We need a wind-up walking toy robot, and I'd like you to take it from scratch. No batteries. It should walk across a table, rock its arms, nod the upper part of its head as if it's talking, and throw sparks behind a red window in its chest. We'd supply it to one of the big toy chains, about 100,000 a year. They reopen the contract every year and returns are the first thing on their list, so I want every motor tried before the body is closed.

It has to fit their display box in any pose: 200 mm high, 130 mm wide and 120 mm deep inside. Keep it under 150 g. On one full wind it should walk at least 12 cm on a level table, lifting its feet properly, not shuffling. It mustn't bolt and fall over just after winding. Winding should never take more than 150 N mm at the key, because the users are about six years old.

They'll be rough with it. They'll hold an arm while it walks, push the head shut and turn the key the wrong way, and none of that may break it. The sparks and anything that spins must stay out of reach. For the toy safety tests, plan on a drop from 850 mm, a 90 N pull on the key, the nose and the spark window, and 110 N leaning on the leg it stands on.

**Design reasoning**

Heights are from the floor. "Out" is sideways from the robot's middle, and "forward" is from the seam of the body.

## What the brief asks of one foot and one spring

1. **Load cases.** The toy stands on one foot at every step, so that leg takes the 110 N. I reckon on 120 g for the walking sums. A first add-up of the pieces comes nearer 136 g, so a drop brings 0.136 × 9.81 × 0.85 = 1.1 J. I count on 10 mm a stride (two steps), so 12 cm needs 12 strides.

## Standing on one foot

2. **Prongs, not wide soles.** The tread of each foot ends 3.5 mm short of the middle, so on that alone the toy would fall sideways. Soles reaching 13.3 mm past the middle would overlap by 26.6 mm and collide. Each foot therefore sends only two prongs across, 3.4 mm wide, at toe and heel. The arch is open between them. The prongs of the two feet circle round each other.

3. **Opposed cranks lift the feet.** Feet on one-way rollers would be simpler, but they shuffle. Two cranks of 3.2 mm radius, half a turn apart, lift each foot 6.4 mm. A slot in each leg rides on a fixed pin 29.7 mm below the crankshaft, which tilts the leg 6° each way. The sole then moves about 8 mm per half turn. Rocking and play will take part of the ideal 16 mm a stride, hence my 10.

4. **A steel shaft and steel pins carry the foot.** The leg bears 4.6 mm outside the start of the crankshaft's flat. There the Ø3 shaft sees 110 × 4.6 / 2.16 mm³ = 234 MPa, and in the middle of its bearing 110 × 5.95 / 2.65 = 247 MPa, both well within tempered 23MnB4, which yields near 640. The crank pin's Ø2.2 tip sees 110 × 1.2 / 1.05 = 126 MPa, where even soft C10C yields near 180. The leg's eye, in 2 mm of ABS, bears 110 / (3 × 2) = 18 MPa of about 40.

## Enough turns from a child's grip

5. **A long, thin spring.** Strip of 8.5 × 0.25 × 1,000 mm gains 2π × 205,000 × 8.5 × 0.25³ / (12 × 1,000) = 14.3 N mm a turn. The barrel holds it 2.6 turns tight when run down, so it starts at 37 N mm. After 5.8 turns it is tight at 120. The toy should stop near 60, which leaves 4.2 useful turns. At 4:1 that is 16 full strides. Strip 0.3 mm thick gains 24.6 a turn. Within the winding limit it lasts 3.2 turns, or 12 full strides, with almost nothing in hand.

6. **Winding.** The click drags about 11 N mm over its slots, so the key needs about 131 N mm when the spring is tight. Across wings of 29.6 mm that is 4.4 N per finger. Turned backward, a ramp on the hub lifts the spring's tang out and later takes it up again.

## Keeping it from bolting

7. **A governor beside the flint.** Ideally the cranks get 30 N mm at full wind and 15 at the end. A constant brake that absorbs the surplus at the start would stall the toy at the end. Two loose shoes in a drum drag with the square of speed instead. At 2,100 rpm each presses with 0.09 N. With a friction of 0.25 the pair takes 0.33 N mm, or 10 N mm at the cranks. That should hold about 67 strides a minute.

| Crank torque at full wind | N mm |
|---|---|
| Available, 120 / 4 | 30 |
| Legs, estimated peak | 5 |
| Flint, 0.4 × 0.23 N × 6.5 mm × 10.5 | 6 |
| Governor | 10 |
| Left for bearings, teeth, arms and mouth | 9 |

8. **The train.** Module 0.5 steps up 48:12, 42:12, 36:12 and 36:12. The first mesh carries 10 N on a face 1 mm wide, about 60 MPa at the tooth root. That is too close to acetal's limit, so steel drives brass there. After it, nylon and acetal alternate so that unlike materials meet.

9. **Sparks.** A Ø13 grinding wheel runs at 700 rpm, or 0.48 m/s. A spring presses the flint with 0.23 N, falling to about 0.15 N after 3 mm of wear. The flint sits below the wheel, so sparks fly forward and up behind the window. A steel shield keeps grit out of the governor.

## Arms and mouth that give way

10. **Arms slip.** A peg on each leg rocks a lever at the shoulder by about 14° each way. A rigid arm would stall the walk when held. A 3.5 N spring presses the arm on its lever instead, and it slips at about 5 N mm. The tilting leg brings the peg within 8.3 mm of the shoulder, where that costs 5 × 3.2 / 8.3 = 1.9 N mm at the crank.

11. **The mouth floats on a rod.** The disc of the left crank is an eccentric with 1.9 mm of throw. It lifts a plain rod, and the rod lifts the head by up to 8°. The head falls by its own weight. The rod pushes a springy tongue in the head, which bends at about 1 N when a child pushes the mouth shut.

## A body that opens where the shafts leave

12. **Front and rear shells.** Key and shoulders leave sideways. With left and right shells they would have to be threaded through closed holes, and the key's Ø10.4 flange would not pass its Ø8 hole. A seam through the shaft axes lets the finished works drop in. The flange then holds the key against a pull.

13. **One moulded motor frame.** Two steel plates would need a separate barrel, drum and pillars. An acetal frame carries all of these, and everything stands in it until the plate goes on. Bosses in frame and plate are the bearings. Under 110 N on the left leg, the one in the plate takes about 147 N on 3 × 2.3 mm, or 21 MPa.

## Making it, 100,000 a year

- **Shells, jaw, head, face, arms, caps, legs, key:** injection-moulded ABS, mostly 1.2 mm walls with about 1° of draft. Arms and legs are channels open inward, so they leave the mould without slides.
- **Spark window:** moulded clear red polycarbonate.
- **Frame, plate, hub, shoulder levers, small gears:** moulded acetal or nylon.
- **Main gear, click, shoes, shield:** stamped steel.
- **Arbor, crankshaft, guide pin, crank pins, mouth rod:** formed from steel wire.
- **First pinion:** brass, turned and hobbed.
- **Springs:** coiled from steel strip or wire.
- **Labels:** die-cut PET film.
- **Cranks and flint holder:** zinc die castings.
- **Bought:** ten tapping screws, three ISO 2338 gear pins, flint and grinding wheel.
- There are no cables or batteries.

## Putting it together

1. Put main gear and click on the arbor, stake the click and add the hub. Press pinion and wheel on the crankshaft, and cement the grinding wheel on its gear.
2. Press the pins into the frame. Add rotor, shoes and shield, then the flint holder, the gears, the mainspring and both shafts. Screw on the plate.
3. Load the flint. Fit cranks, legs, crank pins and key. **Wind and try the works here.**
4. Cement the window into the front shell. Lay in the works, jaw and shoulder levers, and close the rear shell with four screws.
5. Drop in the mouth rod and cement the head round the jaw's trunnions.
6. Fit arms, springs, screws, caps and labels.

For service, the four rear screws open the body. The head, face and caps are cemented and do not come apart.

## Check against the brief

The model that follows still has a key that turns as the toy walks; it isn't released until the buyer has answered the question on this below.

| Target | Verdict |
|---|---|
| 100,000 a year | Every made piece suits moulds, dies or automatic machines; cycle and assembly times to be worked out |
| 200 × 130 × 120 mm | Met: about 176 × 112 × 100, head fully back and arms forward |
| Under 150 g | Estimated at 120 to 136 g; to be weighed |
| 12 cm on one wind | To be tested; about 16 cm expected |
| Feet lifted | 6.4 mm at the crank; leg bending takes some, to be tested |
| Arms rock, head nods, sparks show | Arms about 14° each way and head 8°, as drawn; sparks at 0.48 m/s to be tested |
| No bolting or falling | To be tested |
| Winding under 150 N mm | 131 by calculation, but about 146 if the strip is 0.01 mm thicker; its tolerance to be set, click friction to be tested |
| Arm held, head pushed, key reversed | Arm and head yield; a reversed key frees the spring but also drives the gears; to be tested |
| Sparks and moving works out of reach | Enclosed by shells and window, but for the gaps round the legs; the key turns outside at about 17 rpm; access to be tested. The key misses this target, and at full wind its wing pushes with 120 / 14.8 = 8 N at the tip, but 120 / 6.2 = 19 N beside the stem, where the wings are 12.4 mm across. Question to the buyer: may it turn within reach, or must we work out a new motor that winds the spring at one end and drives from the other? Its ratchet would block a reversed key, so that key must slip. |
| 90 N pulls | Window bond 1.2 MPa, key held by its flange; all three, with the nose, to be tested |
| 110 N on the leg | Shaft, pin and eye hold by calculation; whole leg to be tested |
| 850 mm drop | To be tested |
| Motor tried before closing | Met: step 3 winds and tries the works before they enter the shells |

These weak spots stay open:

- The open leg lets the toy lean an estimated 2.3° on one foot. If the other foot then drags, the leg's gusset must grow.
- The prongs pass with about 1.8 mm at rest, but perhaps only 0.2 mm while rocking at full wind. That gap must be worked out with moulding tolerances before release, and the prongs made narrower if they can touch.
- From about 3° uphill the toy may fall backward; the brief asks for a level table.
- The governor's drum must stay free of grease, or the toy may bolt, and a new flint slows the walk. The train is greased through windows in the frame, clear of the drum; whether grease creeps in round the rotor's pinion is to be tested.

design.py (build123d, millimetres) builds the pieces and their assembly, and ends with product, the parts list, where each made piece names the folder of its shop programs. Its other words: bodies: what moves as one, the first standing still; joins: how the copies of a body hold; joints: a tree, each at 0 in the pose drawn; stops: copies that meet at the end of a range; loops: pins that close a linkage; couples: gears, screws, belts and cables; followers: pushed along until they touch; springs: their two ends; order: each copy with the way it comes from, and how far; show: about six seconds of the product at work; along: threaded on before the wire is fixed; bends: pressed aside as the other moves; yearly: how many are made in a year; spec: the ratings, loads, sizes and flows of such a product; drives: what moves each axis; balances: it walks, flies, swims or balances. Part 1 of 2:

FILE: design.py
"""The"772" wind-up walking robot: one clockwork motor walks it, rocks its arms, nods its head and strikes sparks."""

import functools
import math

from build123d import *


# The robot faces -y and its left is +x. Outlines are corners (u, v) or (u, v, radius).
wall = 1.2
draft = 1
shut_draft = 3  # edges of openings, where steel shuts on steel
play = 0.15  # a side, on moulded journals
label_t = 0.15

# Torso. The seam lies at y = 0; the rear shell is built like the front one, then mirrored.
front_depth, rear_depth = 24.5, 23.5  # the back is plain
front_flank, rear_flank = 5, 2.5  # how the sides of the hips fall away from the seam
torso_bottom, torso_top = 33.2, 109.2
chest_half, waist_z = 22.7, 74.3
torso_front_view = [(34, torso_bottom), (34, 70.8), (chest_half, waist_z), (chest_half, torso_top, 2.2)]
hip_front_view = [(29.1, 28), (31.2, 55.5, 30), (29.6, 76), (29.6, 120)]
front_flat_half, corner_slope, corner_blend = 23, 0.6, 5
ledge_z, ledge, slope_z, slope_top_y = 90.7, 1, 94.5, -13.3
rim_top, rim_proud, rim_half = 38.6, 1.2, 31.5
shoulder_z, shoulder_pad_x, shoulder_pad_top = 85, 24.7, 104
shoulder_pad_side_view = [(1, 66), (-16.5, 66), (-16.5, 95), (-6, 109), (1, 109)]
shoulder_journal_d = 6
leg_opening = (8.3, 23.4, 19, 13)  # inner and outer x, reach in the front and the rear shell
knobs = [(34.2, 47.3, 5), (26.4, 107, 4.5)]  # x, z and radius of the barrels that hide the screws
knob_front, knob_rear, knob_cap_r = 6.5, 12, 3.6
screw_d, screw_length, screw_pilot, screw_clear, screw_boss_d = 2.2, 8, 1.8, 2.5, 4.6
knob_wall, spigot_length = 1, 1.5  # spigots on the rear barrels set one shell to the other
cradle_z, cradle_t = (47, 79.3), 1.2  # ribs that hold the motor

# Relief on the chest
dome_z, dome_ring_d, dome_d, dome_ring_t, dome_height, dome_hole = 92.2, 21.4, 18.6, 1.4, 9.5, 19.8
collar_d, collar_proud = 24.6, 0.2
groove_x, groove_w, groove_depth, groove_length = (9.6, 15.8), 2.6, 0.6, 14
bolt_x, bolt_z, bolt_af, bolt_pad, bolt_pad_proud, bolt_proud = 18.7, 86.2, 7.3, 9, 1.3, 1.2
panel_half, panel_z, panel_proud = 9.2, (70.2, 78.8), 3
dimple_d, dimple_pitch, dimple_z, dimple_depth = 3.8, 5.3, 74.9, 1.1
seat_x, seat_z, seat_size, seat_proud = 16.8, 62.2, 12.4, 1.3
louvre_x, louvre_z, louvre_w, louvre_h, louvre_pitch, louvre_count, louvre_proud = 15.5, 47.4, 14.2, 1.8, 2.85, 5, 1.3
stud_x, stud_z, stud_r, stud_y = 23.2, 75.2, 1.2, -19.5
latch_x, latch_z, latch_y = 24.2, (78.2, 81.2), -20  # mock latches on the flanks of the chest
stay_x, stay_y, stay_top, stay_foot_r = (29, 31.2), -12, 52, 1

# Jaw and neck
jaw_bottom, jaw_top = 115, 124.4
jaw_side_view = [(-15.6, jaw_bottom, 5), (23, jaw_bottom, 5), (24, 130), (-19.6, 130)]
jaw_half, jaw_lean, jaw_corner = 23.2, 14, 4.4
smile_z, smile_r = 119.1, 54
lip_half, lip_t, lip_y, lip_plan_r = 20.3, 3.2, -21.5, 75
neck_half, neck_depth, neck_corner, neck_bottom = 17.8, 12, 5, 105.8
neck_rib_w, neck_rib_proud = 5.8, 1
neck_flange_x, neck_flange_half = 19.8, 6
hinge_y, hinge_z, trunnion_d, trunnion_collar_d = 18, 121.5, 3, 4
mouth_open, mouth_stop = 5.5, 12  # the cam opens it 8 degrees
hook_x, hook_y, hook_z = (22.9, 24.5, 27), (-2.2, 4.8), (116.9, 131.6, 133.6)  # hooks on the jaw stop the mouth

# Head, drawn at the low point of the cam
head_edge_z, head_top, head_front, head_back = 125.6, 165.6, -18.3, 31
head_side_view = [(head_front - 0.6, 112), (head_back, 112), (head_back, head_top + 2, 9), (head_front + 2, head_top - 0.2, 9)]
head_half, head_lean, head_corner = 29.4, 4.1, 8
skirt_y, skirt_z = 12, 117.5
face_seat_z, head_tab_z = (132, 148), (132, 150)
stop_rib_x, stop_rib_y, stop_rib_z = 24.9, (-3.8, 3.5), (126, 127.5)  # meets the hook
crest_side_view = [(-7.5, 160), (24, 160), (21, 173.6, 5.5), (-4.5, 172.6, 5.5)]
crest_half, crest_corner = 15.6, 4.8
ear_y, ear_z, ear_half, ear_proud, ear_nose = 1.5, 134, 6.8, 9.2, 4
fin_t, fin_pitch, fin_count, fin_depth = 1.7, 2.9, 5, 1.2
frame_y, face_y, frame_band = -20.5, -17, 2
frame_top, frame_notch_half, frame_notch = 157.1, 4.2, 3.4
frame_front_view = [(9.6, 120.3, 34), (23.2, 127, 5), (23.4, 141, 45), (17.2, frame_top - 0.5, 4)]
eye_x, eye_z, eye_w, eye_h, eye_proud, eye_rim, eye_recess = 11.7, 137.2, 12.8, 15.2, 1.3, 1.1, 0.3
nose_z, nose_d, nose_length, nose_base = 132.8, 7, 10, (8.6, 10)
face_rib_z, face_rib_t, face_rib_half, face_rib_depth = 127.5, 1.1, 19, 2.6  # a rib behind the face
gusset_x, gusset_t, gusset_top, gusset_depth, gusset_ridge = 4.4, 1.16, 152, 6.5, (137, 142)  # they back the nose
# The mouth rod lifts a springy tongue in the right half. Pushed shut, the head bends it with about 1 N and lands on the jaw
tongue_y, tongue_z, tongue_t, tongue_tip_x, tongue_draft = (-12, -5.5), 127.5, 2, 13.6, 0.55

# Arms, drawn about the shoulder with the upper arm along -y
drum_r, drum_x = 11, (25.1, 41)
arm_x, arm_face_x = 31.8, 38.5
upper_arm, upper_arm_w, elbow_bend, elbow_r, elbow_x = 22.8, 21, 47, 6.6, 41
forearm, forearm_w = 31, 13
hand_x, hand_length, hand_w, wrist_w = 42, 21, 17.4, 14.4
strip_proud, upper_strip_w, fore_strip_w = 0.6, 6, 3.6
rivet_r, rivet_pitch, rivet_count, rivet_rows = 0.7, 2.1, 6, 8
upper_rivet_count, upper_rivet_rows = 3, 10
elbow_edge_r, elbow_pin = 0.8, (2, 4.5)  # the pin inside the elbow is diameter and length
claw_pivot, claw_pivot_r, cleft_start, cleft_w, cleft_depth = 4.5, 1.1, 8, 1.6, 0.4  # from the wrist
cap_d, cap_t, shoulder_label_d, label_recess = 20.4, 3, 16.6, 0.4
left_arm_raise, right_arm_raise = 44, 10
left_arm_range, right_arm_range = (-8, 111), (-42, 92)  # from the ear down to the key or the hip

# Legs, drawn standing on the floor
leg_x, leg_y, leg_top = (8.8, 22.9), (-17, 11), 46
foot_half, toe_y, heel_y, sole_t = 39.5, -40.5, 24, 3
arch_side_view = [(-38.4, -4), (22.4, -4), (17, 15.8, 6), (-6, 20.2, 80), (-36.3, 13.6, 4)]
arch_x, arch_lean, arch_corner, arch_open_x = 37.8, 16, 3.2, 24.4
arch_opening = [(arch_open_x, -28.5), (leg_x[0], -19), (leg_x[0], 12), (arch_open_x, 13)]
prong_w, prong_tip_x = 3.4, -13.3  # one at the toe and one at the heel
prong_bevel, prong_bevel_x = 1.2, 12  # from here inward the prongs of the two feet slip past each other
tread_y, tread_x, tread_t, tread_corner = (-20, 2), 3.5, 2, 4
sole_corner, heel_web_z = 2.5, (11, 19)
# A rib in the arch and a gusset in the channel keep the standing leg from giving way
arch_rib_y, arch_rib_t, arch_rib = -17.5, 1.5, [(8, 16), (30.5, 9, 3), (33, 0.5), (foot_half, 0.5), (foot_half, 19), (8, 19)]
leg_gusset_y, leg_gusset_t, leg_gusset = -3.8, 1.1, [(13, 44), (20.9, 28.5), (leg_x[1], 28), (leg_x[1], leg_top), (13, leg_top)]
rib_root_r = 0.4
mock_wheel_y, mock_wheel_z, mock_wheel_d, mock_wheel_proud = (-23, -7.5, 7.5), 9.3, 9, 0.3
foot_panel, foot_panel_depth = [(-33, 3.8, 1), (15, 3.8, 1), (13.2, 13.4, 3), (-6, 16.6, 76), (-32.3, 10.8, 2)], 0.25  # the mock wheels stand in it
ankle_at, ankle_d, ankle_proud = (-3, 13.5), 21, 0.7  # a mock joint on the side of the leg

# Key
key_z, key_angle = 58, 50
key_x, key_stem_d, key_stem_end, key_step = 27, 7.4, 54, 0.8
wing_t = 2.4
key_flange = (10.4, 1.9)  # keeps the key in the torso
wing_outline = [(48.8, 6.2, 2.4), (53.2, 6.2, 0.8), (56.4, 14.8, 5.2), (67.8, 14.8, 5.6), (67.6, 4.6, 5), (62, 0, 2.4)]

# Walking gear. From the foot to the motor's bearings it bears about 300 N.
crank_r, guide_z, guide_d, guide_length = 3.2, 41, 2.5, 49
sleeve_d, sleeve_play = 4.8, 0.2  # sleeves on the guide pin keep the legs from rolling more than a degree
crankshaft_d, crank_flat = 3, 0.4  # a flat at each end, on opposite sides, clocks and stops the cranks
crank_x, crank_t, crank_hub_d, crank_boss_d, crank_wall = 10.1, 3.1, 5.2, 4.2, 0.8
cam_d, cam_throw, cam_angle = 11, 1.9, 28  # the disc of the crank is the eccentric that works the mouth
leg_plate_x, leg_plate_t, leg_rib_t, leg_rib_proud = 13.7, 2, 1.4, 6
leg_step_z, leg_relief = (35.5, 40.5), (0.7, 5)  # the relief clears the rod's lug: its depth, and where it starts over the eye
crank_pin_d, crank_pin_tip, crank_pin_head = 3, (2.2, 3.1), (5, 0.8)
arm_peg_d, arm_peg_y, arm_peg_past = 3, -13, 0.4
fork_x, fork_t, fork_reach = 16.9, 2, (6.2, 19.8)
# A spring presses each arm on its rocker with 3.5 N. The seat holds 5 N mm, seven times the arm's weight;
# an arm that swings against key, hip or ear slips on it, which takes 1.3 of the crank's 13 to 26 N mm.
stub_d, arm_screw_flange = 4.5, (6.5, 0.5)
arm_spring_d, arm_wire, arm_spring_fitted, arm_spring_free = 6.2, 0.5, 4.2, 7.8
rod_x, rod_d, rod_end_r, rod_lug_z, rod_lug_wall, rod_play = 11.2, 1.5, 0.7, (80.5, 83), 0.9, 0.1

# Clockwork: module 0.5, stepping up 48:12 to the cranks, 42:12, 36:12 to the spark wheel and 36:12 to the governor
module, main_teeth, wheel_teeth, gear_teeth, pinion_teeth, shift, backlash = 0.5, 48, 42, 36, 12, 0.3, 0.12
train_angles = (122, 55, 112, 3)  # from each shaft to the next
main_closer = 0.05  # the spring pushes the first pair apart within their play
running, press, end_play, crank_float, lead_in = 0.1, 0.05, 0.3, 0.2, 0.4
pinion_x, pinion_w, wheel_w, wheel_hub = 2.6, 3.6, 1.8, (6.4, 2.2)
spline_depth, spline_play, spline_hub_d = 1, 0.05, 9.6  # the pinion's teeth reach into the wheel and drive it
gear_seat_d, gear_seat_x = 3.08, (2.8, 7.2)  # a straight knurl raises the crankshaft here, and nowhere else
gear_w, gear_web, gear_hub_d = 1.6, 1, 4.2
gate_pocket_d, gate_sunk, hub_gate_r, thrust_d = 4, 0.5, 3.3, 5.4  # gates lie below the faces that take the end play
lay_gear_x, spark_gear_x = (2.6, 2.9, 7.45), (-4.1, 0.5, 5.05)  # where each begins, where its wheel begins, where its pinion ends
gear_pin_d, gear_pin_length, gear_pin_grip = 2, 16, 3  # ISO 2338 pins stand in the frame, and the gears turn on them
gear_pin_x, governor_pin_x, pillar_d = -7.3, -10.4, 4.2

# The motor's case
plate_in, plate_t, plate_y, bearing_x = 7.6, 1.2, (-19.5, 17.1), 9.9
plate_foot = [(-19.5, 43.5, 2), (-13.5, 43.5, 2), (-10.5, 37.6, 3), (3, 38.6, 3), (6.5, 43.5, 2), (17.1, 43.5, 2)]
frame_top_view = [(17.1, 98, 4), (11.5, 103, 5), (3, 103, 8), (-3, 101, 8), (-16, 98.5, 3), (-19.5, 88, 2)]
plate_top_view = [(17.1, 88.5, 3), (9, 97.5, 4), (-7, 96.5, 4), (-19.5, 88, 2)]
frame_windows = [(3.8, 13.2, 72.5, 80.5), (-16.5, -12.6, 65.5, 80), (-10.5, -4.2, 75.5, 87)]  # y and z, from and to; for greasing the train
plate_windows = [(5.5, 13.5, 47.5, 63), (-2.5, 13.5, 66, 77.5), (-11, -5.5, 46.5, 64.5), (3.5, 10.5, 80, 89), (-16.5, -13, 63, 79)]
notch_depth, notch_w = 1.5, 1.5
posts, post_d, post_spigot = [(1.5, 42.3), (-15.4, 57.3), (14.3, 84)], 4.6, (3.4, 1.1)  # their spigots set the plate, and three screws hold it
bearing_wall = 1.2

# Arbor and ratchet
square, square_corner, journal_d, tail_d, collar = 3, 4, 4.2, 2.5, (5.6, 4.5)  # the collar is diameter and start
key_grip, stake = 10, (1.6, 0.4, 0.3)  # four lugs, so wide, long and high, are staked up behind the click
main_gear_t, main_gear_float = 1, 0.1
click_t, click_half, click_finger, click_root, click_tip, click_angle = 0.3, 4.5, (5.5, 8), 2.5, 3, 13
click_slots, click_slot_r, click_slot_length, click_play = 6, 9.6, 3.7, 0.2

# The mainspring lies run down in the frame's barrel, which holds it 2.6 turns tighter than it is free
# It gains 14.3 N mm a turn and goes tight at 5.8 turns and 120 N mm. The toy stops near 60 N mm, after 16 strides.
spring_t, spring_w, spring_x, spring_r, spring_preload = 0.25, 8.5, -7.45, 4.25, 2.6
spring_steps = [pitch / 2 for pitch in [1, 0.9, 2.9, 3] + 29 * [0.26]]  # growth of the radius at each half turn
spring_bend_r, spring_tang, spring_hook_r, spring_hook = 1.2, 0.9, 1.15, 3
barrel_d, barrel_wall, barrel_depth, barrel_gap = 24.3, 1.1, 8.8, 2.2
hub_flange_d, hub_flange_t = 23.4, 0.9
hub_ramp = [(1.5, -2.7), (0, -3.7), (-1.8, -3.9)]  # wound backward, the hub lifts the spring's tang out and takes it up again

# Sparks: a spring presses the flint on a coarse grinding wheel with 0.23 N, and with 0.15 N when 3 mm are worn away
spark_d, spark_t, spark_bore, spark_x = 13, 3, 4, -2.5
flint_d, flint_length, flint_angle = 2.2, 5, 240
holder_d, holder_bore, holder_span, holder_bar = 5, 2.35, (7.5, 22), (12, 5.3)
bar_w, bar_t, tenon_w, socket_x, socket_wall = 3.8, 1.6, 3, -5.6, 1.1
flint_screw_d, flint_screw_length = 2.9, 6.5
flint_spring_d, flint_wire, flint_spring_fitted, flint_spring_free = 2, 0.15, 5.6, 13.5

# Governor: a rotor flings two loose shoes against a drum in the frame, whose drag grows with the square of the speed
# It holds the cranks to about 67 rpm at full wind; past 90 the toy would rock over backward.
rotor_d, rotor_x = 14.2, (-7.3, -6.5, -5.4, -4.2, 2.6)  # x: its back, its face, the top of its vanes, its pinion from and to
vane_angle = 56
shoe_r, shoe_angle, shoe_t = (3.9, 7.4), 112, 1.2
drum_bore, drum_wall, drum_rim_x = 15, 1.1, -5
# The shield covers the frame beside the spark wheel, and shuts the shoes in and the grit out
shield_t, shield_view = 0.3, [(-15.8, 89, 1.5), (-1, 89, 2), (4.5, 81.7, 2), (10, 81.7, 2), (11.3, 87.3, 1), (15.7, 89.5, 2), (15.7, 97.5, 3), (11, 102, 3), (3, 102, 3), (-15.8, 98.6, 2)]
pegs, peg_d, peg_head, peg_post_d = [(-13.2, 96), (7.3, 84.3)], 1.6, (2.6, 0.5), 3


def polar(centre, radius, angle):
    return centre[0] + radius * math.cos(math.radians(angle)), centre[1] + radius * math.sin(math.radians(angle))


def tan(angle):
    return math.tan(math.radians(angle))


arbor_at = (0, key_z)
crank_at = polar(arbor_at, module * (main_teeth + pinion_teeth) / 2 - main_closer, train_angles[0])
lay_at = polar(crank_at, module * (wheel_teeth + pinion_teeth) / 2, train_angles[1])
spark_at = polar(lay_at, module * (gear_teeth + pinion_teeth) / 2, train_angles[2])
governor_at = polar(spark_at, module * (gear_teeth + pinion_teeth) / 2, train_angles[3])
guide_at = (crank_at[0], guide_z)
plate_out = plate_in + plate_t
pinion_d = module * (pinion_teeth + 2 + 2 * shift)
main_gear_bore = journal_d + 0.07
sleeve_end = leg_x[1] - wall - sleeve_play
stub_end = arm_x + wall + arm_spring_fitted
spring_start = (spring_r - spring_bend_r - spring_tang, -spring_bend_r)
spring_end_y, spring_end_z = spring_r + sum(spring_steps), key_z + sum(spring_steps[::2]) - sum(spring_steps[1::2])
click_seat = collar[1] - main_gear_t - main_gear_float
cam_at = polar(crank_at, cam_throw, cam_angle)
rod_foot_z = cam_at[1] + math.sqrt((cam_d + rod_d) ** 2 / 4 - (cam_at[0] - crank_at[0]) ** 2) - rod_d / 2
rod_tip_z = hinge_z + (hinge_y - crank_at[0]) * tan(mouth_open) + (tongue_z - hinge_z - rod_d / 2) / math.cos(math.radians(mouth_open)) + rod_d / 2
rod_length = rod_tip_z - rod_foot_z
hub_flange_z = barrel_depth + 0.05


def facing(y):
    """The sketch plane (x, z) at y; it extrudes toward the front."""
    return Plane.XZ.offset(-y)


def beside(x):
    """The sketch plane (y, z) at x; it extrudes toward the robot's left."""
    return Plane.YZ.offset(x)


def level(z):
    return Plane.XY.offset(z)


def both_sides(corners):
    return corners + [(-u, *rest) for u, *rest in reversed(corners) if u]


def oblong(u0, u1, v0, v1, radius=0):
    return [(u0, v0, radius), (u1, v0, radius), (u1, v1, radius), (u0, v1, radius)]


def outline(plane, corners, inset=0):
    """A sketch of straight lines with rounded corners, moved inward by inset."""
    points = [Vector(*c[:2]) for c in corners]
    if sum(a.cross(b).Z for a, b in zip(points, points[1:] + points[:1])) < 0:
        return outline(plane, corners[::-1], inset)
    turns = []
    for k, corner in enumerate(corners):
        come, go = (points[k] - points[k - 1]).normalized(), (points[(k + 1) % len(points)] - points[k]).normalized()
        turn = math.atan2(come.cross(go).Z, come.dot(go))
        inward = Vector(0, 0, 1).cross(come + go).normalized()
        at = points[k] + inward * (inset / math.cos(turn / 2))
        radius = max(corner[2] - math.copysign(1, turn) * inset, 0) if len(corner) > 2 and corner[2] else 0
        reach = radius * abs(math.tan(turn / 2))
        turns.append((at - come * reach, at + inward * math.copysign(radius / math.cos(turn / 2) - radius, turn), at + go * reach))
    edges = []
    for (start, middle, end), following in zip(turns, turns[1:] + turns[:1]):
        if (end - start).length > 1e-6:
            edges.append(Edge.make_three_point_arc(start, middle, end))
        if (following[0] - end).length > 1e-6:
            edges.append(Edge.make_line(end, following[0]))
    return plane * Face(Wire(edges))


def drafted(plane, corners, depth, angle=draft, inset=0):
    """The two sketches of a drafted extrusion, for a ruled loft."""
    return [outline(plane, corners, inset), outline(plane.offset(depth), corners, inset + abs(depth) * tan(angle))]


def disc(plane, at, d):
    return plane * Pos(*at) * Face(Wire.make_circle(d / 2))


def cone(plane, at, d, depth, angle=draft):
    """The two sketches of a drafted pin or hole, for a ruled loft."""
    return [disc(plane, at, d), disc(plane.offset(depth), at, d - 2 * abs(depth) * tan(angle))]


def bore(plane, at, d, depth, lead=lead_in):
    """The three sketches of a hole with a lead-in at its mouth, for a ruled loft."""
    return [disc(plane, at, d + 2 * lead), disc(plane.offset(math.copysign(lead, depth)), at, d), disc(plane.offset(depth), at, d)]


def turned(corners):
    """Half a section (radius, z), to be revolved about z."""
    return outline(Plane.XZ, corners)


def slanted_end(x, z, lean):
    """The plane through (x, z) that leans inward as it rises."""
    return Plane((x, 0, z), x_dir=(0, 1, 0), z_dir=(1, 0, tan(lean)))


def end_edges(part, plane):
    """The edges of the outermost face that is parallel to plane."""
    return part.faces().filter_by(plane).sort_by(Axis.X)[-1].edges()


def torso_plan(depth, proud=0, blend=0):
    return both_sides([(front_flat_half, -depth - proud, blend), (40, (40 - front_flat_half) * corner_slope - depth - proud), (40, 5)])


@functools.cache
def torso_form(front, inset=0):
    """One half of the torso as a solid; with an inset, the room in it."""
    depth, flank = (front_depth, front_flank) if front else (rear_depth, rear_flank)
    slope = (slope_top_y + front_depth - ledge) / (torso_top - slope_z)
    side_view = [(5, 25), (-depth, 25), (-depth, ledge_z), (ledge - depth, ledge_z), (ledge - depth, slope_z, 2), (ledge - depth + slope * (116 - slope_z), 116), (5, 116)]
    with BuildPart() as pad:
        loft(drafted(facing(0), oblong(-shoulder_pad_x, shoulder_pad_x, 68, shoulder_pad_top), 20, inset=inset), ruled=True)
        extrude(outline(beside(0), [(y + 5 * (y > 0), z) for y, z in shoulder_pad_side_view], inset), 40, both=True, mode=Mode.INTERSECT)
    with BuildPart() as form:
        loft(drafted(facing(0), both_sides(torso_front_view), depth + 2, inset=inset), ruled=True)
        loft(drafted(facing(0), both_sides(hip_front_view), depth + 2, flank, inset), ruled=True, mode=Mode.INTERSECT)
        extrude(outline(beside(0), side_view, inset), 40, both=True, mode=Mode.INTERSECT)
        extrude(outline(level(0), torso_plan(depth, blend=corner_blend), inset), 120, mode=Mode.INTERSECT)
        add(pad.part)
        if front:
            # collar round the dome, and its ramp up to the neck
            collar_y = inset - depth - collar_proud
            loft(cone(facing(collar_y), (0, dome_z), collar_d - 2 * inset, collar_y + 13, -draft), ruled=True)
            loft([disc(facing(-21 + inset), (0, dome_z + 3), 17.6 - 2 * inset), disc(facing(-12.4 + inset), (0, torso_top - 6.6), 12 - 2 * inset)], ruled=True)
    return form.part


def knob_places():
    return [(side * x, z, r) for x, z, r in knobs for side in (1, -1)]


@functools.cache
def torso_openings(front):
    """The notches in the seam: neck, legs, shoulders and key."""
    inner, outer, *reach = leg_opening
    reach = reach[not front]
    lean = reach * tan(shut_draft)
    neck_x, neck_y = neck_half + play, neck_depth + play
    with BuildPart() as openings:
        extrude(outline(level(torso_top - 3), both_sides([(neck_x, -neck_y, neck_corner), (neck_x + neck_y * tan(shut_draft), 0), (neck_x, 1)])), 50)
        for side in (1, -1):
            extrude(outline(level(0), [(side * (inner - lean), 0), (side * inner, -reach, 0.5), (side * outer, -reach, 0.5), (side * (outer + lean), 0)]), torso_bottom + 3)
            extrude(disc(beside(side * (chest_half - 1)), (0, shoulder_z), shoulder_journal_d + 2 * play), side * 50)
        extrude(disc(beside(key_x), arbor_at, key_stem_d + 0.6), 50)
    return openings.part


def torso_half(front):
    """What both shells share: wall, rim, the barrels of the screws, and the ribs that cradle the motor."""
    depth, flank = (front_depth, front_flank) if front else (rear_depth, rear_flank)
    plate_edge = -plate_y[0] if front else plate_y[1]
    with BuildPart() as rim:
        loft(drafted(facing(0), oblong(-40, 40, torso_bottom - 0.2, rim_top), depth + 3), ruled=True)
        extrude(outline(level(0), both_sides([(rim_half - 40 * tan(flank), -40), (rim_half, 0)])), 60, mode=Mode.INTERSECT)
        extrude(outline(level(0), torso_plan(depth, rim_proud)), 60, mode=Mode.INTERSECT)
    with BuildPart() as half:
        add(torso_form(front))
        add(rim.part)
        for x, z, r in knob_places():
            length = knob_front if front else knob_rear
            loft(cone(facing(0), (x, z), 2 * r, length, 2), ruled=True)
            loft(drafted(facing(0), oblong(x, x - math.copysign(r + 2, x), z - r + 1, z + r - 3 * (z > shoulder_z) - 1), length - 1, 2), ruled=True)
        add(torso_form(front, wall), mode=Mode.SUBTRACT)
        add(torso_openings(front), mode=Mode.SUBTRACT)
        seat_y, fin_half = notch_depth - plate_edge - 0.1, plate_in - play
        rib = both_sides([(plate_in + plate_t + 0.3, wall / 2 - depth), (plate_in + plate_t + 0.1, seat_y), (fin_half, seat_y), (fin_half - 0.1, seat_y + notch_depth - lead_in - 0.2), (fin_half - lead_in - 0.3, seat_y + notch_depth)])
        for z in cradle_z:
            with BuildPart(mode=Mode.PRIVATE) as cradle:
                extrude(outline(level(z), rib), cradle_t, both=True)
                loft(drafted(facing(seat_y + notch_depth), oblong(-10, 10, z - cradle_t / 2 + 0.05, z + cradle_t / 2 - 0.05), depth + seat_y + notch_depth, -0.6), ruled=True, mode=Mode.INTERSECT)
            add(cradle.part)
    return half.part


@functools.cache
def knob_pockets():
    """The hollows in the front barrels, round the bosses of the screws."""
    with BuildPart() as pockets:
        for x, z, r in knob_places():
            loft(cone(facing(0), (x, z), 2 * (r - knob_wall), knob_front - wall), ruled=True)
            loft(cone(facing(0), (x, z), screw_boss_d - 0.2, knob_front, -draft), ruled=True, mode=Mode.SUBTRACT)
            loft(cone(facing(0), (x, z), screw_pilot + 0.05, screw_length - 0.3, 0.6), ruled=True)
    return pockets.part


def make_front_shell():
    skin = facing(-front_depth + 0.4)
    inside = facing(-front_depth + wall + 0.2)
    slope_run = Vector(0, slope_top_y + front_depth - ledge, torso_top - slope_z).normalized()
    slope = Plane((0, ledge - front_depth, slope_z), x_dir=(1, 0, 0), z_dir=Vector(1, 0, 0).cross(slope_run))
    with BuildPart() as shell:
        add(torso_half(True))
        # knobs: domed caps, and a stay with a ball foot from each hip knob down to the rim
        for x, z, r in knob_places():
            with Locations((x, -knob_front, z)):
                Sphere(knob_cap_r, arc_size1=0, rotation=(90, 0, 0))
        for side in (1, -1):
            loft(drafted(facing(0), oblong(side * stay_x[0], side * stay_x[1], rim_top - 1, stay_top, 0.6), -stay_y), ruled=True)
            with Locations((side * (stay_x[1] - stay_foot_r - 0.3), stay_y, rim_top + stay_foot_r - 0.3)):
                Sphere(stay_foot_r, arc_size1=0, rotation=(90, 0, 0))
            loft(drafted(facing(-15), oblong(side * (chest_half - 1), side * latch_x, *latch_z, 0.4), -15 - latch_y), ruled=True)
            loft(cone(facing(-16), (side * stud_x, stud_z), 2 * stud_r, -16 - stud_y), ruled=True)
        add(knob_pockets(), mode=Mode.SUBTRACT)
        # grooves down the slope of the chest
        with BuildSketch(slope.offset(-groove_depth)):
            with Locations([(side * x, groove_length / 2 - 1) for x in groove_x for side in (1, -1)]):
                SlotOverall(groove_length + 2, groove_w, rotation=90)
        grooves = extrude(amount=2 * groove_depth, taper=-5, mode=Mode.PRIVATE)
        add(grooves.cut(extrude(disc(facing(0), (0, dome_z), collar_d + 0.6), 30, mode=Mode.PRIVATE)), mode=Mode.SUBTRACT)
        for side in (1, -1):
            # the outer groove runs on down to the ledge
            runnel = oblong(side * groove_x[1] - groove_w / 2, side * groove_x[1] + groove_w / 2, ledge_z + 0.3, slope_z + 1.5)
            loft(drafted(facing(ledge - front_depth + groove_depth - 0.1), runnel, groove_depth + 0.2, -5), ruled=True, mode=Mode.SUBTRACT)
            # mock bolts on pads that wrap round the corner
            loft(drafted(facing(-15), oblong(side * (chest_half - 1.2), side * (bolt_x + bolt_pad / 2 + 0.2), bolt_z - bolt_pad / 2 - 0.2, bolt_z + bolt_pad / 2 + 0.2), front_depth - 15 + bolt_pad_proud), ruled=True)
            extrude(outline(skin, oblong(side * (bolt_x - bolt_pad / 2), side * (chest_half - 0.5), bolt_z - bolt_pad / 2, bolt_z + bolt_pad / 2)), bolt_pad_proud + 0.4)
            with BuildSketch(facing(-front_depth - bolt_pad_proud)):
                with Locations((side * bolt_x, bolt_z)):
                    RegularPolygon(bolt_af / 2, 6, major_radius=False, rotation=90)
            extrude(amount=bolt_proud, taper=shut_draft)
            loft(cone(inside, (side * (bolt_x - 0.8), bolt_z), 5.4, 2.2, 5), ruled=True, mode=Mode.SUBTRACT)
            # label seats
            seat = oblong(side * seat_x - seat_size / 2, side * seat_x + seat_size / 2, seat_z - seat_size / 2, seat_z + seat_size / 2, 1.8)
            loft(drafted(skin, seat, seat_proud + 0.4, 5), ruled=True)
            loft(drafted(inside, seat, seat_proud, 5, wall), ruled=True, mode=Mode.SUBTRACT)
        # louvres
        with BuildSketch(skin):
            with Locations((louvre_x, louvre_z), (-louvre_x, louvre_z)):
                with GridLocations(0, louvre_pitch, 1, louvre_count):
                    Rectangle(louvre_w, louvre_h)
        extrude(amount=louvre_proud + 0.4, taper=shut_draft)
        # panel with three dimples
        panel = both_sides([(panel_half, panel_z[0], 0.8), (panel_half, panel_z[1], 3.2)])
        loft(drafted(skin, panel, panel_proud + 0.4, 8), ruled=True)
        dimple_r = (dimple_d**2 / 4 + dimple_depth**2) / (2 * dimple_depth)
        dimples = [(k * dimple_pitch, -front_depth - panel_proud + dimple_depth - dimple_r, dimple_z) for k in (-1, 0, 1)]
        with BuildPart(mode=Mode.SUBTRACT):
            loft(drafted(inside, panel, panel_proud + 0.2, 8, wall), ruled=True)
            with Locations(dimples):
                Sphere(dimple_r + wall - 0.3, mode=Mode.SUBTRACT)
        with Locations(dimples):
            Sphere(dimple_r, mode=Mode.SUBTRACT)
        extrude(disc(facing(-front_depth + 2), (0, dome_z), dome_hole), 4, mode=Mode.SUBTRACT)
    return shell.part


def make_rear_shell():
    with BuildPart() as shell:
        add(torso_half(False))
        for x, z, r in knob_places():
            loft(cone(facing(-wall), (x, z), 2 * r - 3.6, knob_rear, -draft), ruled=True, mode=Mode.SUBTRACT)
            extrude(disc(facing(0), (x, z), screw_clear), wall, mode=Mode.SUBTRACT)
            loft(cone(facing(0), (x, z), 2 * (r - knob_wall - play), -spigot_length, 2), ruled=True)
            extrude(disc(facing(0), (x, z), screw_boss_d + 0.1), -spigot_length, mode=Mode.SUBTRACT)
        mirror(about=Plane.XZ, mode=Mode.REPLACE)
    return shell.part


def make_dome():
    """Drawn along z, with the face of the chest at z = 0."""
    r, ring, spigot, rise = dome_d / 2, dome_ring_d / 2, dome_hole / 2 - 0.05, dome_height - dome_ring_t
    ball = (r * r + rise * rise) / (2 * rise)
    with BuildPart() as dome:
        with BuildSketch(Plane.XZ):
            with BuildLine():
                RadiusArc((0, dome_height), (r, dome_ring_t), ball)
                Polyline((r, dome_ring_t), (ring - 0.4, dome_ring_t), (ring, dome_ring_t - 0.4), (ring, 0), (spigot, 0), (spigot, -wall - 0.2), (spigot - 0.3, -wall - 0.5), (spigot - 1.2, -wall - 0.5), (r - wall, dome_ring_t))
                RadiusArc((0, dome_height - wall), (r - wall, dome_ring_t), ball - wall)
                Line((0, dome_height), (0, dome_height - wall))
            make_face()
        revolve(axis=Axis.Z)
    return dome.part


def rounded_half(side_view, end, corner, inset=0, start=0):
    """A side view drawn out along x with draft, ended by a plane and rounded there."""
    with BuildPart() as form:
        loft(drafted(beside(start), side_view, 45 - start, inset=inset), ruled=True)
        split(bisect_by=end.offset(-inset), keep=Keep.BOTTOM)
        rim = end_edges(form.part, end)
        long_edges = rim.filter_by(GeomType.LINE).filter_by(lambda e: abs(e.tangent_at(0).Y) > 0.9)
        open_edges = [e for e in long_edges if not any(e.distance_to(arc) < 1e-3 for arc in rim - rim.filter_by(GeomType.LINE))]
        fillet([e for e in rim if e not in open_edges], corner - inset)
    return form.part


@functools.cache
def jaw_form(inset=0):
    with BuildPart() as form:
        add(rounded_half(jaw_side_view, slanted_end(jaw_half, jaw_bottom, -jaw_lean), jaw_corner, inset))
        mirror(about=Plane.YZ)
    return form.part


def neck_plan():
    return both_sides([(0, -neck_depth), (neck_half, neck_half * tan(draft) - neck_depth, neck_corner), (neck_half, neck_depth - neck_half * tan(draft), neck_corner), (0, neck_depth)])


def make_jaw():
    lip_r = smile_r + lip_t / 2 - 0.2
    lip_arc = math.degrees(math.asin(lip_half / lip_r))
    with BuildPart() as lip:
        with BuildSketch(facing(-14)):
            SlotArc(Edge.make_circle(lip_r, start_angle=270 - lip_arc, end_angle=270 + lip_arc).moved(Pos(0, smile_z + smile_r)), lip_t)
        extrude(amount=10)
        extrude(disc(level(100), (0, lip_y + lip_plan_r), 2 * lip_plan_r), 40, mode=Mode.INTERSECT)
        fillet(lip.faces().sort_by(Axis.Y)[0].edges(), 0.9)
    (back, post, tip), (root, under, top) = hook_x, hook_z
    with BuildPart() as hooks:
        extrude(outline(facing(10), [(back - 0.25, root), (post, jaw_top - 2.5), (post, under), (tip, under), (tip - 0.1, top), (back, top)]), 30)
        loft(drafted(level(jaw_bottom), oblong(0, 40, *hook_y), top - jaw_bottom + 1, 0.6), ruled=True, mode=Mode.INTERSECT)
        mirror(about=Plane.YZ)
    with BuildPart() as jaw:
        add(jaw_form())
        add(lip.part)
        with BuildPart() as neck:
            extrude(outline(level(neck_bottom - 1), neck_plan()), jaw_bottom - neck_bottom + 2)
            loft(drafted(beside(0), oblong(-neck_depth - neck_rib_proud, 0, torso_top + 0.2, jaw_bottom + 2), neck_rib_w / 2), ruled=True)
            # blocks above and flanges below the top of the torso
            loft(drafted(beside(neck_half - 1), oblong(-neck_flange_half, neck_flange_half, torso_top + play, torso_top + 3.2), neck_flange_x - neck_half + 1), ruled=True)
            loft(drafted(beside(neck_half - 1), oblong(-neck_flange_half, neck_flange_half, neck_bottom - 1, torso_top - wall - play - 0.1), neck_flange_x - neck_half + 1), ruled=True)
            loft(cone(beside(jaw_half - 2), (hinge_y, hinge_z), trunnion_collar_d, head_half - wall - jaw_half + 1.8), ruled=True)
            extrude(disc(beside(jaw_half), (hinge_y, hinge_z), trunnion_d), head_half - jaw_half + 0.2)
            split(bisect_by=Plane((0, 0, neck_bottom), z_dir=(-tan(0.6), 0, 1)))
            split(bisect_by=Plane.YZ)
            mirror(about=Plane.YZ)
        add(jaw_form(wall), mode=Mode.SUBTRACT)
        loft(drafted(level(jaw_bottom + 3), neck_plan(), neck_bottom + wall - jaw_bottom - 3, inset=wall - 0.1), ruled=True, mode=Mode.SUBTRACT)
        split(bisect_by=level(jaw_top), keep=Keep.BOTTOM)
        add(hooks.part)
        extrude(disc(facing(-30), (0, smile_z + smile_r), 2 * smile_r), -20, mode=Mode.SUBTRACT)
        loft(bore(level(neck_bottom + wall), (rod_x, crank_at[0]), rod_d + 2 * play, -wall, 0.6), ruled=True, mode=Mode.SUBTRACT)
    return jaw.part


@functools.cache
def head_form(inset=0):
    """The left half of the head with its crest and ear; with an inset, the room in it."""
    side = slanted_end(head_half, head_edge_z, head_lean)
    ear = Plane(side.origin + side.y_dir * (ear_z - head_edge_z), x_dir=(0, 1, 0), z_dir=side.z_dir)
    with BuildPart() as form:
        add(rounded_half(head_side_view, side, head_corner, inset))
        add(rounded_half(crest_side_view, slanted_end(crest_half, head_top, 10), crest_corner, inset))
        if inset:
            loft([outline(ear.offset(-inset - 0.2), oblong(ear_y - 1.2, ear_y + fin_count * fin_pitch, -ear_half + 2, ear_half - 2), inset - 0.5), outline(ear.offset(ear_proud - fin_depth - 2 * inset), oblong(ear_y + 1, ear_y + fin_count * fin_pitch - 2, -0.6, 0.6))], ruled=True)
        else:
            # the ear: a ridge, grooved into fins, behind a half cone
            across = Plane(ear.origin, x_dir=ear.y_dir, z_dir=(0, 1, 0))
            ridge = [(ear_half + 0.6, -0.8), (0, ear_proud + 1, 2.4), (-ear_half - 0.6, -0.8)]
            core = [(ear_half + 0.6 - fin_depth, -0.8), (0, ear_proud + 1 - 1.4 * fin_depth, 2), (fin_depth - ear_half - 0.6, -0.8)]
            for section, spans in ((core, [(0, fin_count * fin_pitch)]), (ridge, [(k * fin_pitch - fin_t / 2, k * fin_pitch + fin_t / 2) for k in range(fin_count + 1)])):
                with BuildPart():
                    for near, far in spans:
                        loft(drafted(ear.offset(-1), oblong(ear_y + near, ear_y + far, -10, 10), ear_proud + 2), ruled=True)
                    extrude(outline(across, section), 40, both=True, mode=Mode.INTERSECT)
            with BuildSketch(ear.offset(-0.8)):
                with Locations((ear_y, 0)):
                    Ellipse(ear_nose, ear_half - 0.4)
            with BuildSketch(ear.offset(ear_proud - 1.2)):
                with Locations((ear_y - 0.3, 0)):
                    Ellipse(0.9, 1)
            loft(ruled=True)
    return form.part


def below_head():
    """All that lies below the head's edge and its skirt."""
    edge = [(-45, 90), (55, 90), (55, skirt_z), (skirt_y + 2, skirt_z, 2.4), (skirt_y, head_edge_z, 2.4), (-45, head_edge_z)]
    with BuildPart() as below:
        loft([outline(beside(x), edge, (head_half - x) * tan(shut_draft)) for x in (-3, 60)], ruled=True)
    return below.part


def face_window(back_y):
    with BuildPart() as window:
        extrude(outline(facing(back_y), both_sides([(23.3, 90), *frame_front_view[2:], (0, frame_top + 0.15)]), -0.1), 40)
    return window.part


@functools.cache
def head_half_shell():
    # ribs: the face is cemented against two, and one stops the mouth
    with BuildPart() as seats:
        for z in face_seat_z:
            loft(drafted(beside(head_half), oblong(frame_y, face_y + 5.5, z - 0.6, z + 0.6), 18 - head_half, 0.6), ruled=True)
        loft(drafted(beside(head_half), oblong(*stop_rib_y, *stop_rib_z), stop_rib_x - head_half, 0.6), ruled=True)
        add(head_form(wall / 2), mode=Mode.INTERSECT)
        add(face_window(face_y + wall), mode=Mode.SUBTRACT)
    with BuildPart() as half:
        add(head_form())
        add([head_form(wall), below_head(), face_window(face_y + 3.5)], mode=Mode.SUBTRACT)
        add(seats.part)
        extrude(disc(beside(head_half - 4), (hinge_y, hinge_z), trunnion_d + 2 * play), 6, mode=Mode.SUBTRACT)
    return half.part


def make_left_head():
    back = head_back - wall
    with BuildPart() as head:
        add(head_half_shell())
        # ribs whose ends reach into the other half and set it
        with BuildPart() as ribs:
            for z in head_tab_z:
                loft([outline(beside(0), oblong(back - 1.3, back + 1, z - 0.45, z + 0.45)), outline(beside(head_half), oblong(back - 2.2, back + 1, z - 0.75, z + 0.75))], ruled=True)
            add(head_form(wall / 2), mode=Mode.INTERSECT)
        for z in head_tab_z:
            loft([outline(beside(0), oblong(back - 1.3, back - 0.1, z - 0.45, z + 0.45)), outline(beside(-2.5), oblong(back - 1.25, back - 0.3, z - 0.42, z + 0.42))], ruled=True)
    return head.part


def tongued_half():
    """The right half of the head, drawn like the left one."""
    (near, far), root = tongue_y, head_half - wall / 2
    low = tongue_z - (root + rod_x) * tan(tongue_draft)
    with BuildPart() as tongue:
        loft(drafted(beside(root), oblong(near, far, low, low + tongue_t, 0.6), -root - tongue_tip_x, tongue_draft), ruled=True)
        split(bisect_by=Plane((0.8 - tongue_tip_x, 0, tongue_z), z_dir=(1, 0, 1.5)))
        with BuildPart(mode=Mode.SUBTRACT):
            extrude(outline(beside(0), oblong(near - 1, far + 1, low - 1, low + tongue_t + 1)), head_half)
            add(head_form(wall / 2), mode=Mode.SUBTRACT)
    with BuildPart() as half:
        add([head_half_shell(), tongue.part])
    return half.part


def make_right_head():
    with BuildPart() as head:
        add(mirror(tongued_half(), Plane.YZ, mode=Mode.PRIVATE))
    return head.part


def eye(plane, x, inset):
    with BuildSketch(plane) as oval:
        with Locations((x, eye_z)):
            Ellipse(eye_w / 2 - inset, eye_h / 2 - inset)
    return oval.sketch


def make_face_plate():
    frame = both_sides([*frame_front_view, (frame_notch_half, frame_top, 1.5), (0, frame_top - frame_notch - 0.4, 1)])
    with BuildPart() as face:
        loft(drafted(facing(face_y + wall), frame, face_y + wall - frame_y), ruled=True)
        loft(drafted(facing(face_y), frame, face_y - frame_y + 0.1, -5, frame_band + 0.3), ruled=True, mode=Mode.SUBTRACT)
        fillet(face.faces().sort_by(Axis.Y)[0].edges(), 0.6)
        # the forehead goes on into the notch
        extrude(outline(facing(face_y + wall), both_sides([(0, frame_top - frame_notch - 1.4), (frame_notch_half + 1, frame_top - 0.05)])), wall)
        for side in (1, -1):
            loft([eye(facing(face_y + 0.1), side * eye_x, 0), eye(facing(face_y - eye_proud), side * eye_x, 0.3)], ruled=True)
            extrude(eye(facing(face_y - eye_proud), side * eye_x, eye_rim - 0.15), -eye_recess, mode=Mode.SUBTRACT)
            loft([eye(facing(face_y + wall), side * eye_x, wall), eye(facing(face_y + wall - eye_proud + eye_recess), side * eye_x, wall + 0.3)], ruled=True, mode=Mode.SUBTRACT)
        w, h = nose_base[0] / 2, nose_base[1] / 2
        base = both_sides([(w, nose_z + 0.6 - h, w - 0.3), (w, nose_z + 0.6 + h, 1.6)])
        loft([outline(facing(face_y), base), outline(facing(face_y - nose_length), oblong(-nose_d / 2, nose_d / 2, nose_z - nose_d / 2, nose_z + nose_d / 2, nose_d / 2 - 0.05))], ruled=True)
        loft(cone(facing(face_y + wall), (0, nose_z), nose_d - 1.8, nose_length, shut_draft), ruled=True, mode=Mode.SUBTRACT)
        # a rib and two gussets back the nose, clear of the tongue
        back = facing(face_y + wall)
        loft(drafted(back, oblong(-face_rib_half, face_rib_half, face_rib_z, face_rib_z + face_rib_t), -face_rib_depth), ruled=True)
        for x in (gusset_x, -gusset_x):
            loft([outline(back, oblong(x - gusset_t / 2, x + gusset_t / 2, face_rib_z + 0.5, gusset_top)), outline(back.offset(-gusset_depth), oblong(x - gusset_t / 2, x + gusset_t / 2, *gusset_ridge), 0.1)], ruled=True)
    return face.part


def forearm_plane(x):
    """The sketch plane at the elbow, with u along the forearm."""
    return Plane((x, -upper_arm, 0), x_dir=(0, *polar((0, 0), 1, 180 - elbow_bend)), z_dir=(1, 0, 0))


@functools.cache
def arm_form(inset=0):
    """Upper arm, elbow, forearm and hand from their open side outward; with an inset, the room in them."""
    wrist, tip = forearm - hand_length / 2, forearm + hand_length / 2
    hand = [(wrist, -wrist_w / 2, 1.5), (forearm - 1, -hand_w / 2 - 0.6, 16), (tip, -hand_w / 2 + 2.2, 6.6), (tip, hand_w / 2 - 2.2, 6.6), (forearm - 1, hand_w / 2 + 0.6, 16), (wrist, wrist_w / 2, 1.5)]
    along = [Vector(0, -upper_arm_w / 2), Vector(-upper_arm, -elbow_r + 0.2), Vector(-upper_arm, elbow_r - 0.2), Vector(0, upper_arm_w / 2)]
    with BuildPart() as form:
        loft(drafted(beside(arm_x), [(p.X, p.Y) for p in along], arm_face_x - arm_x - inset, 2, inset), ruled=True)
        loft(drafted(forearm_plane(arm_x), oblong(-inset, wrist + 3 + inset, -forearm_w / 2 + 0.2, forearm_w / 2 - 0.2), arm_face_x - arm_x - inset, 2, inset), ruled=True)
        elbow = loft(cone(beside(arm_x), (-upper_arm, 0), 2 * (elbow_r + 0.2 - inset), elbow_x - arm_x - inset, 2), ruled=True, mode=Mode.PRIVATE)
        add(elbow if inset else elbow.fillet(elbow_edge_r, elbow.faces().sort_by(Axis.X)[-1].edges()))
        hand = loft(drafted(forearm_plane(arm_x), hand, hand_x - arm_x - inset, 4, inset), ruled=True, mode=Mode.PRIVATE)
        add(hand if inset else hand.fillet(0.7, hand.faces().sort_by(Axis.X)[-1].edges()))
    return form.part


def make_left_arm():
    wrist = forearm - hand_length / 2
    with BuildPart() as arm:
        add(arm_form())
        # raised strips with rows of rivets, the cleft of the claw and its pivot
        extrude(outline(forearm_plane(arm_face_x), oblong(elbow_r - 1, wrist + 0.8, -fore_strip_w / 2, fore_strip_w / 2)), strip_proud)
        extrude(outline(beside(arm_face_x), oblong(elbow_r - upper_arm - 1, 1 - drum_r, -upper_strip_w / 2, upper_strip_w / 2)), strip_proud)
        with Locations(forearm_plane(arm_face_x - 0.1)):
            with Locations((wrist / 2 + elbow_r / 2 - 0.3, 0)):
                with GridLocations(rivet_pitch, rivet_rows, rivet_count, 2):
                    Sphere(rivet_r)
        with Locations(beside(arm_face_x - 0.1)):
            with Locations(((elbow_r - upper_arm - drum_r) / 2 - 0.9, 0)):
                with GridLocations(rivet_pitch, upper_rivet_rows, upper_rivet_count, 2):
                    Sphere(rivet_r)
        with Locations(forearm_plane(hand_x - 0.2)):
            with Locations((wrist + claw_pivot, 0)):
                Sphere(claw_pivot_r)
        add(arm_form(wall), mode=Mode.SUBTRACT)
        loft(cone(beside(elbow_x - wall), (-upper_arm, 0), elbow_pin[0], -elbow_pin[1]), ruled=True)
        extrude(outline(forearm_plane(hand_x - cleft_depth), oblong(wrist + cleft_start, wrist + hand_length, -cleft_w / 2, cleft_w / 2, 0.7)), 1, mode=Mode.SUBTRACT)
        # shoulder drum: a web between two pockets, and a sleeve that runs on the rocker
        for end in drum_x:
            loft(cone(beside(arm_x), (0, 0), 2 * drum_r, end - arm_x), ruled=True)
        loft(cone(beside(drum_x[1]), (0, 0), 2 * (drum_r - wall), arm_x + wall - drum_x[1]), ruled=True, mode=Mode.SUBTRACT)
        loft(cone(beside(drum_x[0]), (0, 0), 2 * (drum_r - wall), arm_x - drum_x[0]), ruled=True, mode=Mode.SUBTRACT)
        loft(cone(beside(arm_x), (0, 0), shoulder_journal_d + 3, drum_x[0] - arm_x), ruled=True)
        loft(cone(beside(arm_x), (0, 0), shoulder_journal_d + 0.1, drum_x[0] - arm_x, -0.6), ruled=True, mode=Mode.SUBTRACT)
        extrude(disc(beside(arm_x), (0, 0), stub_d + 0.2), wall, mode=Mode.SUBTRACT)
    return arm.part


def make_right_arm():
    with BuildPart() as arm:
        add(mirror(make_left_arm(), Plane.YZ, mode=Mode.PRIVATE))
    return arm.part


def make_shoulder_cap():
    r, spigot, label, floor = cap_d / 2, drum_r - wall - 0.1, shoulder_label_d / 2 + 0.2, cap_t - label_recess
    with BuildPart() as cap:
        revolve(turned([(0, floor), (label, floor), (label + 0.1, cap_t), (r - 0.1, cap_t, 1), (r, 0), (spigot, 0), (spigot, -1.6), (spigot - 0.4, -2), (spigot - 1.2, -2), (spigot - 1.3, floor - wall), (0, floor - wall)]), Axis.Z)
    return cap.part


@functools.cache
def leg_form(inset=0):
    """The arch of the foot and the channel of the leg; with an inset, the room in them."""
    with BuildPart() as form:
        add(rounded_half(arch_side_view, slanted_end(arch_x, 0, arch_lean), arch_corner, inset, leg_x[0]))
        loft(drafted(beside(leg_x[0]), [(leg_y[0], 10), (leg_y[1], 10), (leg_y[1], leg_top, 3), (leg_y[0], leg_top, 3)], leg_x[1] - leg_x[0] - inset, inset=inset), ruled=True)
    return form.part


def foot_opening():
    """The plan of what is cut from the inner side of the arch, so that the other foot's prongs can pass."""
    return [(-40, -70), (arch_open_x, -70), *arch_opening, (arch_open_x, 70), (-40, 70)]


def leg_step():
    """What is cut from the top of the channel, to clear the motor."""
    with BuildPart() as step:
        extrude(outline(facing(70), [(0, leg_step_z[0]), (leg_x[0], leg_step_z[0]), (leg_plate_x, leg_step_z[1]), (leg_plate_x, 120), (0, 120)]), 140)
    return step.part


def leg_top_relief():
    """What is cut from the inner face of the leg's plate, to clear the lug of the mouth rod."""
    x, z = leg_plate_x + leg_relief[0], crank_at[1] - crank_r + leg_relief[1]
    with BuildPart() as relief:
        extrude(outline(facing(70), [(leg_plate_x, z - 2), (x, z), (x, 120), (leg_plate_x, 120)]), 140)
    return relief.part

def prong_section(x, y, half, height, radius, bevel):
    """Flat below and rounded above; the outer edge is bevelled underneath, and the inner flank leans away by half as much."""
    corners = [(-half, 0), (half - bevel, 0), (half, bevel), (half - 0.1, height, radius), (bevel / 2 - half, height, radius)]
    return outline(beside(x), [(y + math.copysign(1, y) * u, *rest) for u, *rest in corners])


def make_left_leg():
    crank_y, pin_z = crank_at[0], crank_at[1] - crank_r
    peg_z = shoulder_z - crank_r
    side = slanted_end(arch_x, 0, arch_lean)
    with BuildPart() as leg:
        add(leg_form())
        split(bisect_by=Plane.XY)
        # rim of the sole
        with BuildPart() as sole:
            loft(drafted(beside(arch_open_x), [(toe_y, -1), (heel_y, -1), (heel_y, sole_t, 1.4), (toe_y, sole_t, 1.4)], foot_half - arch_open_x, 0.6), ruled=True)
            extrude(outline(facing(40), [(0, 0), (foot_half, 0), (foot_half - 0.2, 1.6, 1), (foot_half - 2, sole_t + 0.1), (0, sole_t + 0.1)]), 90, mode=Mode.INTERSECT)
            extrude(outline(level(0), [(0, toe_y - 0.1), (foot_half + 0.1, toe_y - 0.1, sole_corner), (foot_half + 0.1, heel_y + 0.1, sole_corner), (0, heel_y + 0.1)]), 2 * sole_t, mode=Mode.INTERSECT)
        # a sunk panel with three mock wheels, and a mock ankle
        loft(drafted(side.offset(0.1), foot_panel, -foot_panel_depth - 0.1, 30), ruled=True, mode=Mode.SUBTRACT)
        with BuildSketch(side.offset(-foot_panel_depth)):
            with Locations([(y, mock_wheel_z) for y in mock_wheel_y]):
                Circle(mock_wheel_d / 2)
        extrude(amount=foot_panel_depth + mock_wheel_proud, taper=25)
        with BuildPart():
            loft(cone(beside(leg_x[1] - 0.1), ankle_at, ankle_d, ankle_proud + 0.1, 20), ruled=True)
            split(bisect_by=level(ankle_at[1]))
        with BuildPart(mode=Mode.SUBTRACT) as room:
            add(leg_form(wall))
            extrude(outline(facing(40), [(0, -5), (arch_open_x, -5), (arch_open_x, wall), (45, wall + 0.3), (45, 60), (0, 60)]), 90, mode=Mode.INTERSECT)
        extrude(outline(level(-1), foot_opening()), 30, mode=Mode.SUBTRACT)
        # the back of the leg goes on down inside the arch
        with BuildPart() as web:
            loft(drafted(beside(arch_x), oblong(leg_y[1] - wall - 0.15, leg_y[1] + 0.15, *heel_web_z), leg_x[0] - arch_x, 0.55), ruled=True)
            add(leg_form(wall / 2), mode=Mode.INTERSECT)
        # tread, and the prongs that keep the toy from falling sideways or backward
        with BuildPart() as tread:
            loft(drafted(beside(arch_x - 1.2), [(tread_y[0], -1), (tread_y[1], -1), (tread_y[1], tread_t + 0.3, 1), (tread_y[0], tread_t + 0.3, 1)], tread_x - arch_x + 1.2, 0.6), ruled=True)
            extrude(outline(level(0), oblong(tread_x, 2 * foot_half, *tread_y, tread_corner)), 2 * tread_t, mode=Mode.INTERSECT)
            split(bisect_by=Plane.XY)
        for y in (toe_y + prong_w / 2, heel_y - prong_w / 2):
            loft([
                prong_section(arch_open_x, y, prong_w / 2, sole_t, 1.2, 0.2),
                prong_section(prong_bevel_x, y, prong_w / 2 - 0.12, sole_t - 0.12, 1.2, prong_bevel),
                prong_section(prong_tip_x + 2.5, y, prong_w / 2 - 0.35, sole_t - 0.35, 1, prong_bevel + 0.1),
                prong_section(prong_tip_x, y, 0.9, 1, 0.4, 0.5),
            ], ruled=True)
        # the rib of the arch and the gusset of the channel
        for y, t, root_x, corners in ((arch_rib_y, arch_rib_t, arch_x, arch_rib), (leg_gusset_y, leg_gusset_t, leg_x[1], leg_gusset)):
            with BuildPart() as stiffener:
                loft(drafted(beside(root_x), oblong(y - t / 2, y + t / 2, 0, leg_top), leg_x[0] - root_x, 0.55), ruled=True)
                extrude(outline(facing(40), corners), 90, mode=Mode.INTERSECT)
                add(leg_form(wall / 2), mode=Mode.INTERSECT)
            fillet(leg.edges(Select.NEW), rib_root_r)
        # inside the torso: guide slot, crank eye and the peg that rocks the arm
        add(leg_step(), mode=Mode.SUBTRACT)
        plate = [(crank_y - 7, leg_top - 1), (crank_y + 6, leg_top - 1), (crank_y + 2.6, leg_top + 3, 3), (crank_y + 2.6, pin_z - 5, 3), (crank_y + 4, pin_z - 2, 3), (crank_y + 4, pin_z + 4, 6), (arm_peg_y + 2.6, peg_z + 2.8, 2.2), (arm_peg_y - 2.8, peg_z + 2.8, 2.6), (crank_y - 6, pin_z, 20)]
        extrude(outline(beside(leg_plate_x), plate), leg_plate_t)
        add(leg_top_relief(), mode=Mode.SUBTRACT)
        rib = ((0, leg_rib_t, pin_z - 4), (leg_rib_proud, leg_rib_t - 0.3, leg_top + 0.5))
        loft([outline(beside(leg_plate_x + leg_plate_t + x), oblong(crank_y - 1 - t / 2, crank_y - 1 + t / 2, leg_top - 0.7, top)) for x, t, top in rib], ruled=True)
        loft(cone(beside(leg_plate_x + leg_plate_t), (arm_peg_y, peg_z), arm_peg_d + 0.1, fork_x + fork_t + arm_peg_past - leg_plate_x - leg_plate_t, 0.6), ruled=True)
        extrude(disc(beside(leg_plate_x), (crank_y, pin_z), crank_pin_d + 0.2), leg_plate_t, mode=Mode.SUBTRACT)
        with BuildSketch(beside(leg_x[1])):
            with Locations((crank_y, guide_z - crank_r)):
                SlotCenterToCenter(2 * crank_r + 0.6, guide_d + 0.2, rotation=90)
        extrude(amount=-wall, mode=Mode.SUBTRACT)
    return leg.part


def make_right_leg():
    with BuildPart() as leg:
        add(mirror(make_left_leg(), Plane.YZ, mode=Mode.PRIVATE))
    return leg.part


def key_socket():
    """The square socket, whose taper wedges on the arbor, and the bore that cores the stem beyond it."""
    mouth = square / 2 + 0.05
    with BuildPart() as socket:
        loft(drafted(beside(key_x), oblong(-mouth, mouth, -mouth, mouth, 0.4), key_grip, 0.55), ruled=True)
        loft(drafted(beside(key_x), oblong(-mouth - 0.4, mouth + 0.4, -mouth - 0.4, mouth + 0.4, 0.8), 0.45, 45), ruled=True)
        loft(cone(beside(key_x + key_grip), (0, 0), square - 0.2, key_stem_end - key_x - key_grip - 1, 0.6), ruled=True)
    return socket.part


def make_key():
    r, flange_r, flange_end = key_stem_d / 2, key_flange[0] / 2, key_x + key_flange[1]
    with BuildPart() as key:
        extrude(outline(level(-wing_t / 2), wing_outline + [(x, -y, *r) for x, y, *r in reversed(wing_outline) if y]), wing_t)
        fillet(key.faces().filter_by(Plane.XY).edges(), 0.5)
        revolve(outline(Plane.XY, [(key_x, 0), (key_x, flange_r), (flange_end, flange_r), (flange_end + 0.03, r), (key_stem_end, r - 0.2, 0.4), (key_stem_end + 0.1, r - 0.2 - key_step), (key_stem_end + 6.5, 1.1), (key_stem_end + 6.5, 0)]), Axis.X)
        add(key_socket(), mode=Mode.SUBTRACT)
    return key.part


def make_eye_label():
    with BuildPart() as label:
        with BuildSketch():
            Ellipse(eye_w / 2 - eye_rim, eye_h / 2 - eye_rim)
        extrude(amount=label_t)
    return label.part


def make_hip_label():
    with BuildPart() as label:
        with BuildSketch():
            RectangleRounded(seat_size - 0.6, seat_size - 0.6, 1.5)
        extrude(amount=label_t)
    return label.part


def make_shoulder_label():
    with BuildPart() as label:
        with BuildSketch():
            Circle(shoulder_label_d / 2)
        extrude(amount=label_t)
    return label.part


def make_rocker():
    """Drawn about the shoulder with its fork along -y."""
    slot, (near, far) = arm_peg_d / 2 + play, fork_reach
    fork = [(0, 4.6), (-far, slot + 1.5, 0.7), (-far, slot, 0.7), (-near, slot, slot - 0.1)]
    with BuildPart() as rocker:
        extrude(outline(beside(fork_x), fork + [(u, -v, *r) for u, v, *r in reversed(fork)]), fork_t)
        hub_end, r = shoulder_pad_x - wall - 0.3, shoulder_journal_d / 2
        section = [(fork_x, 2.6), (fork_x, 4.8), (hub_end, 4.7), (hub_end, r + 0.05), (arm_x, r - 0.05), (arm_x, stub_d / 2), (stub_end - 0.2, stub_d / 2), (stub_end, stub_d / 2 - 0.2)]
        section += [(stub_end, screw_pilot / 2 + 0.3), (stub_end - 0.3, screw_pilot / 2), (stub_end - screw_length - 0.5, screw_pilot / 2), (stub_end - screw_length - 0.5, 1.3), (hub_end - 1.8, 1.4), (hub_end - 1.8, 2.5)]
        extrude(disc(beside(fork_x), (0, 0), 6), fork_t, mode=Mode.SUBTRACT)
        revolve(outline(Plane.XY, section), Axis.X)
    return rocker.part


def tooth_flank(teeth, moved, thinned, tip_r=None):
    """Radius and half angle of an involute tooth at its root, and at three places up its flank."""
    pitch_r, pressure = module * teeth / 2, math.radians(20)
    base_r, root_r, tip_r = pitch_r * math.cos(pressure), pitch_r + module * (moved - 1.25), tip_r or pitch_r + module * (moved + 1)
    half = (module * (math.pi / 2 + 2 * moved * math.tan(pressure)) - thinned) / (2 * pitch_r) + math.tan(pressure) - pressure
    start = max(base_r, root_r)
    rolled = [(r, math.acos(base_r / r)) for r in (start, (start + tip_r) / 2, tip_r)]
    flank = [(r, math.degrees(half - math.tan(a) + a)) for r, a in rolled]
    return (root_r, flank[0][1]), flank
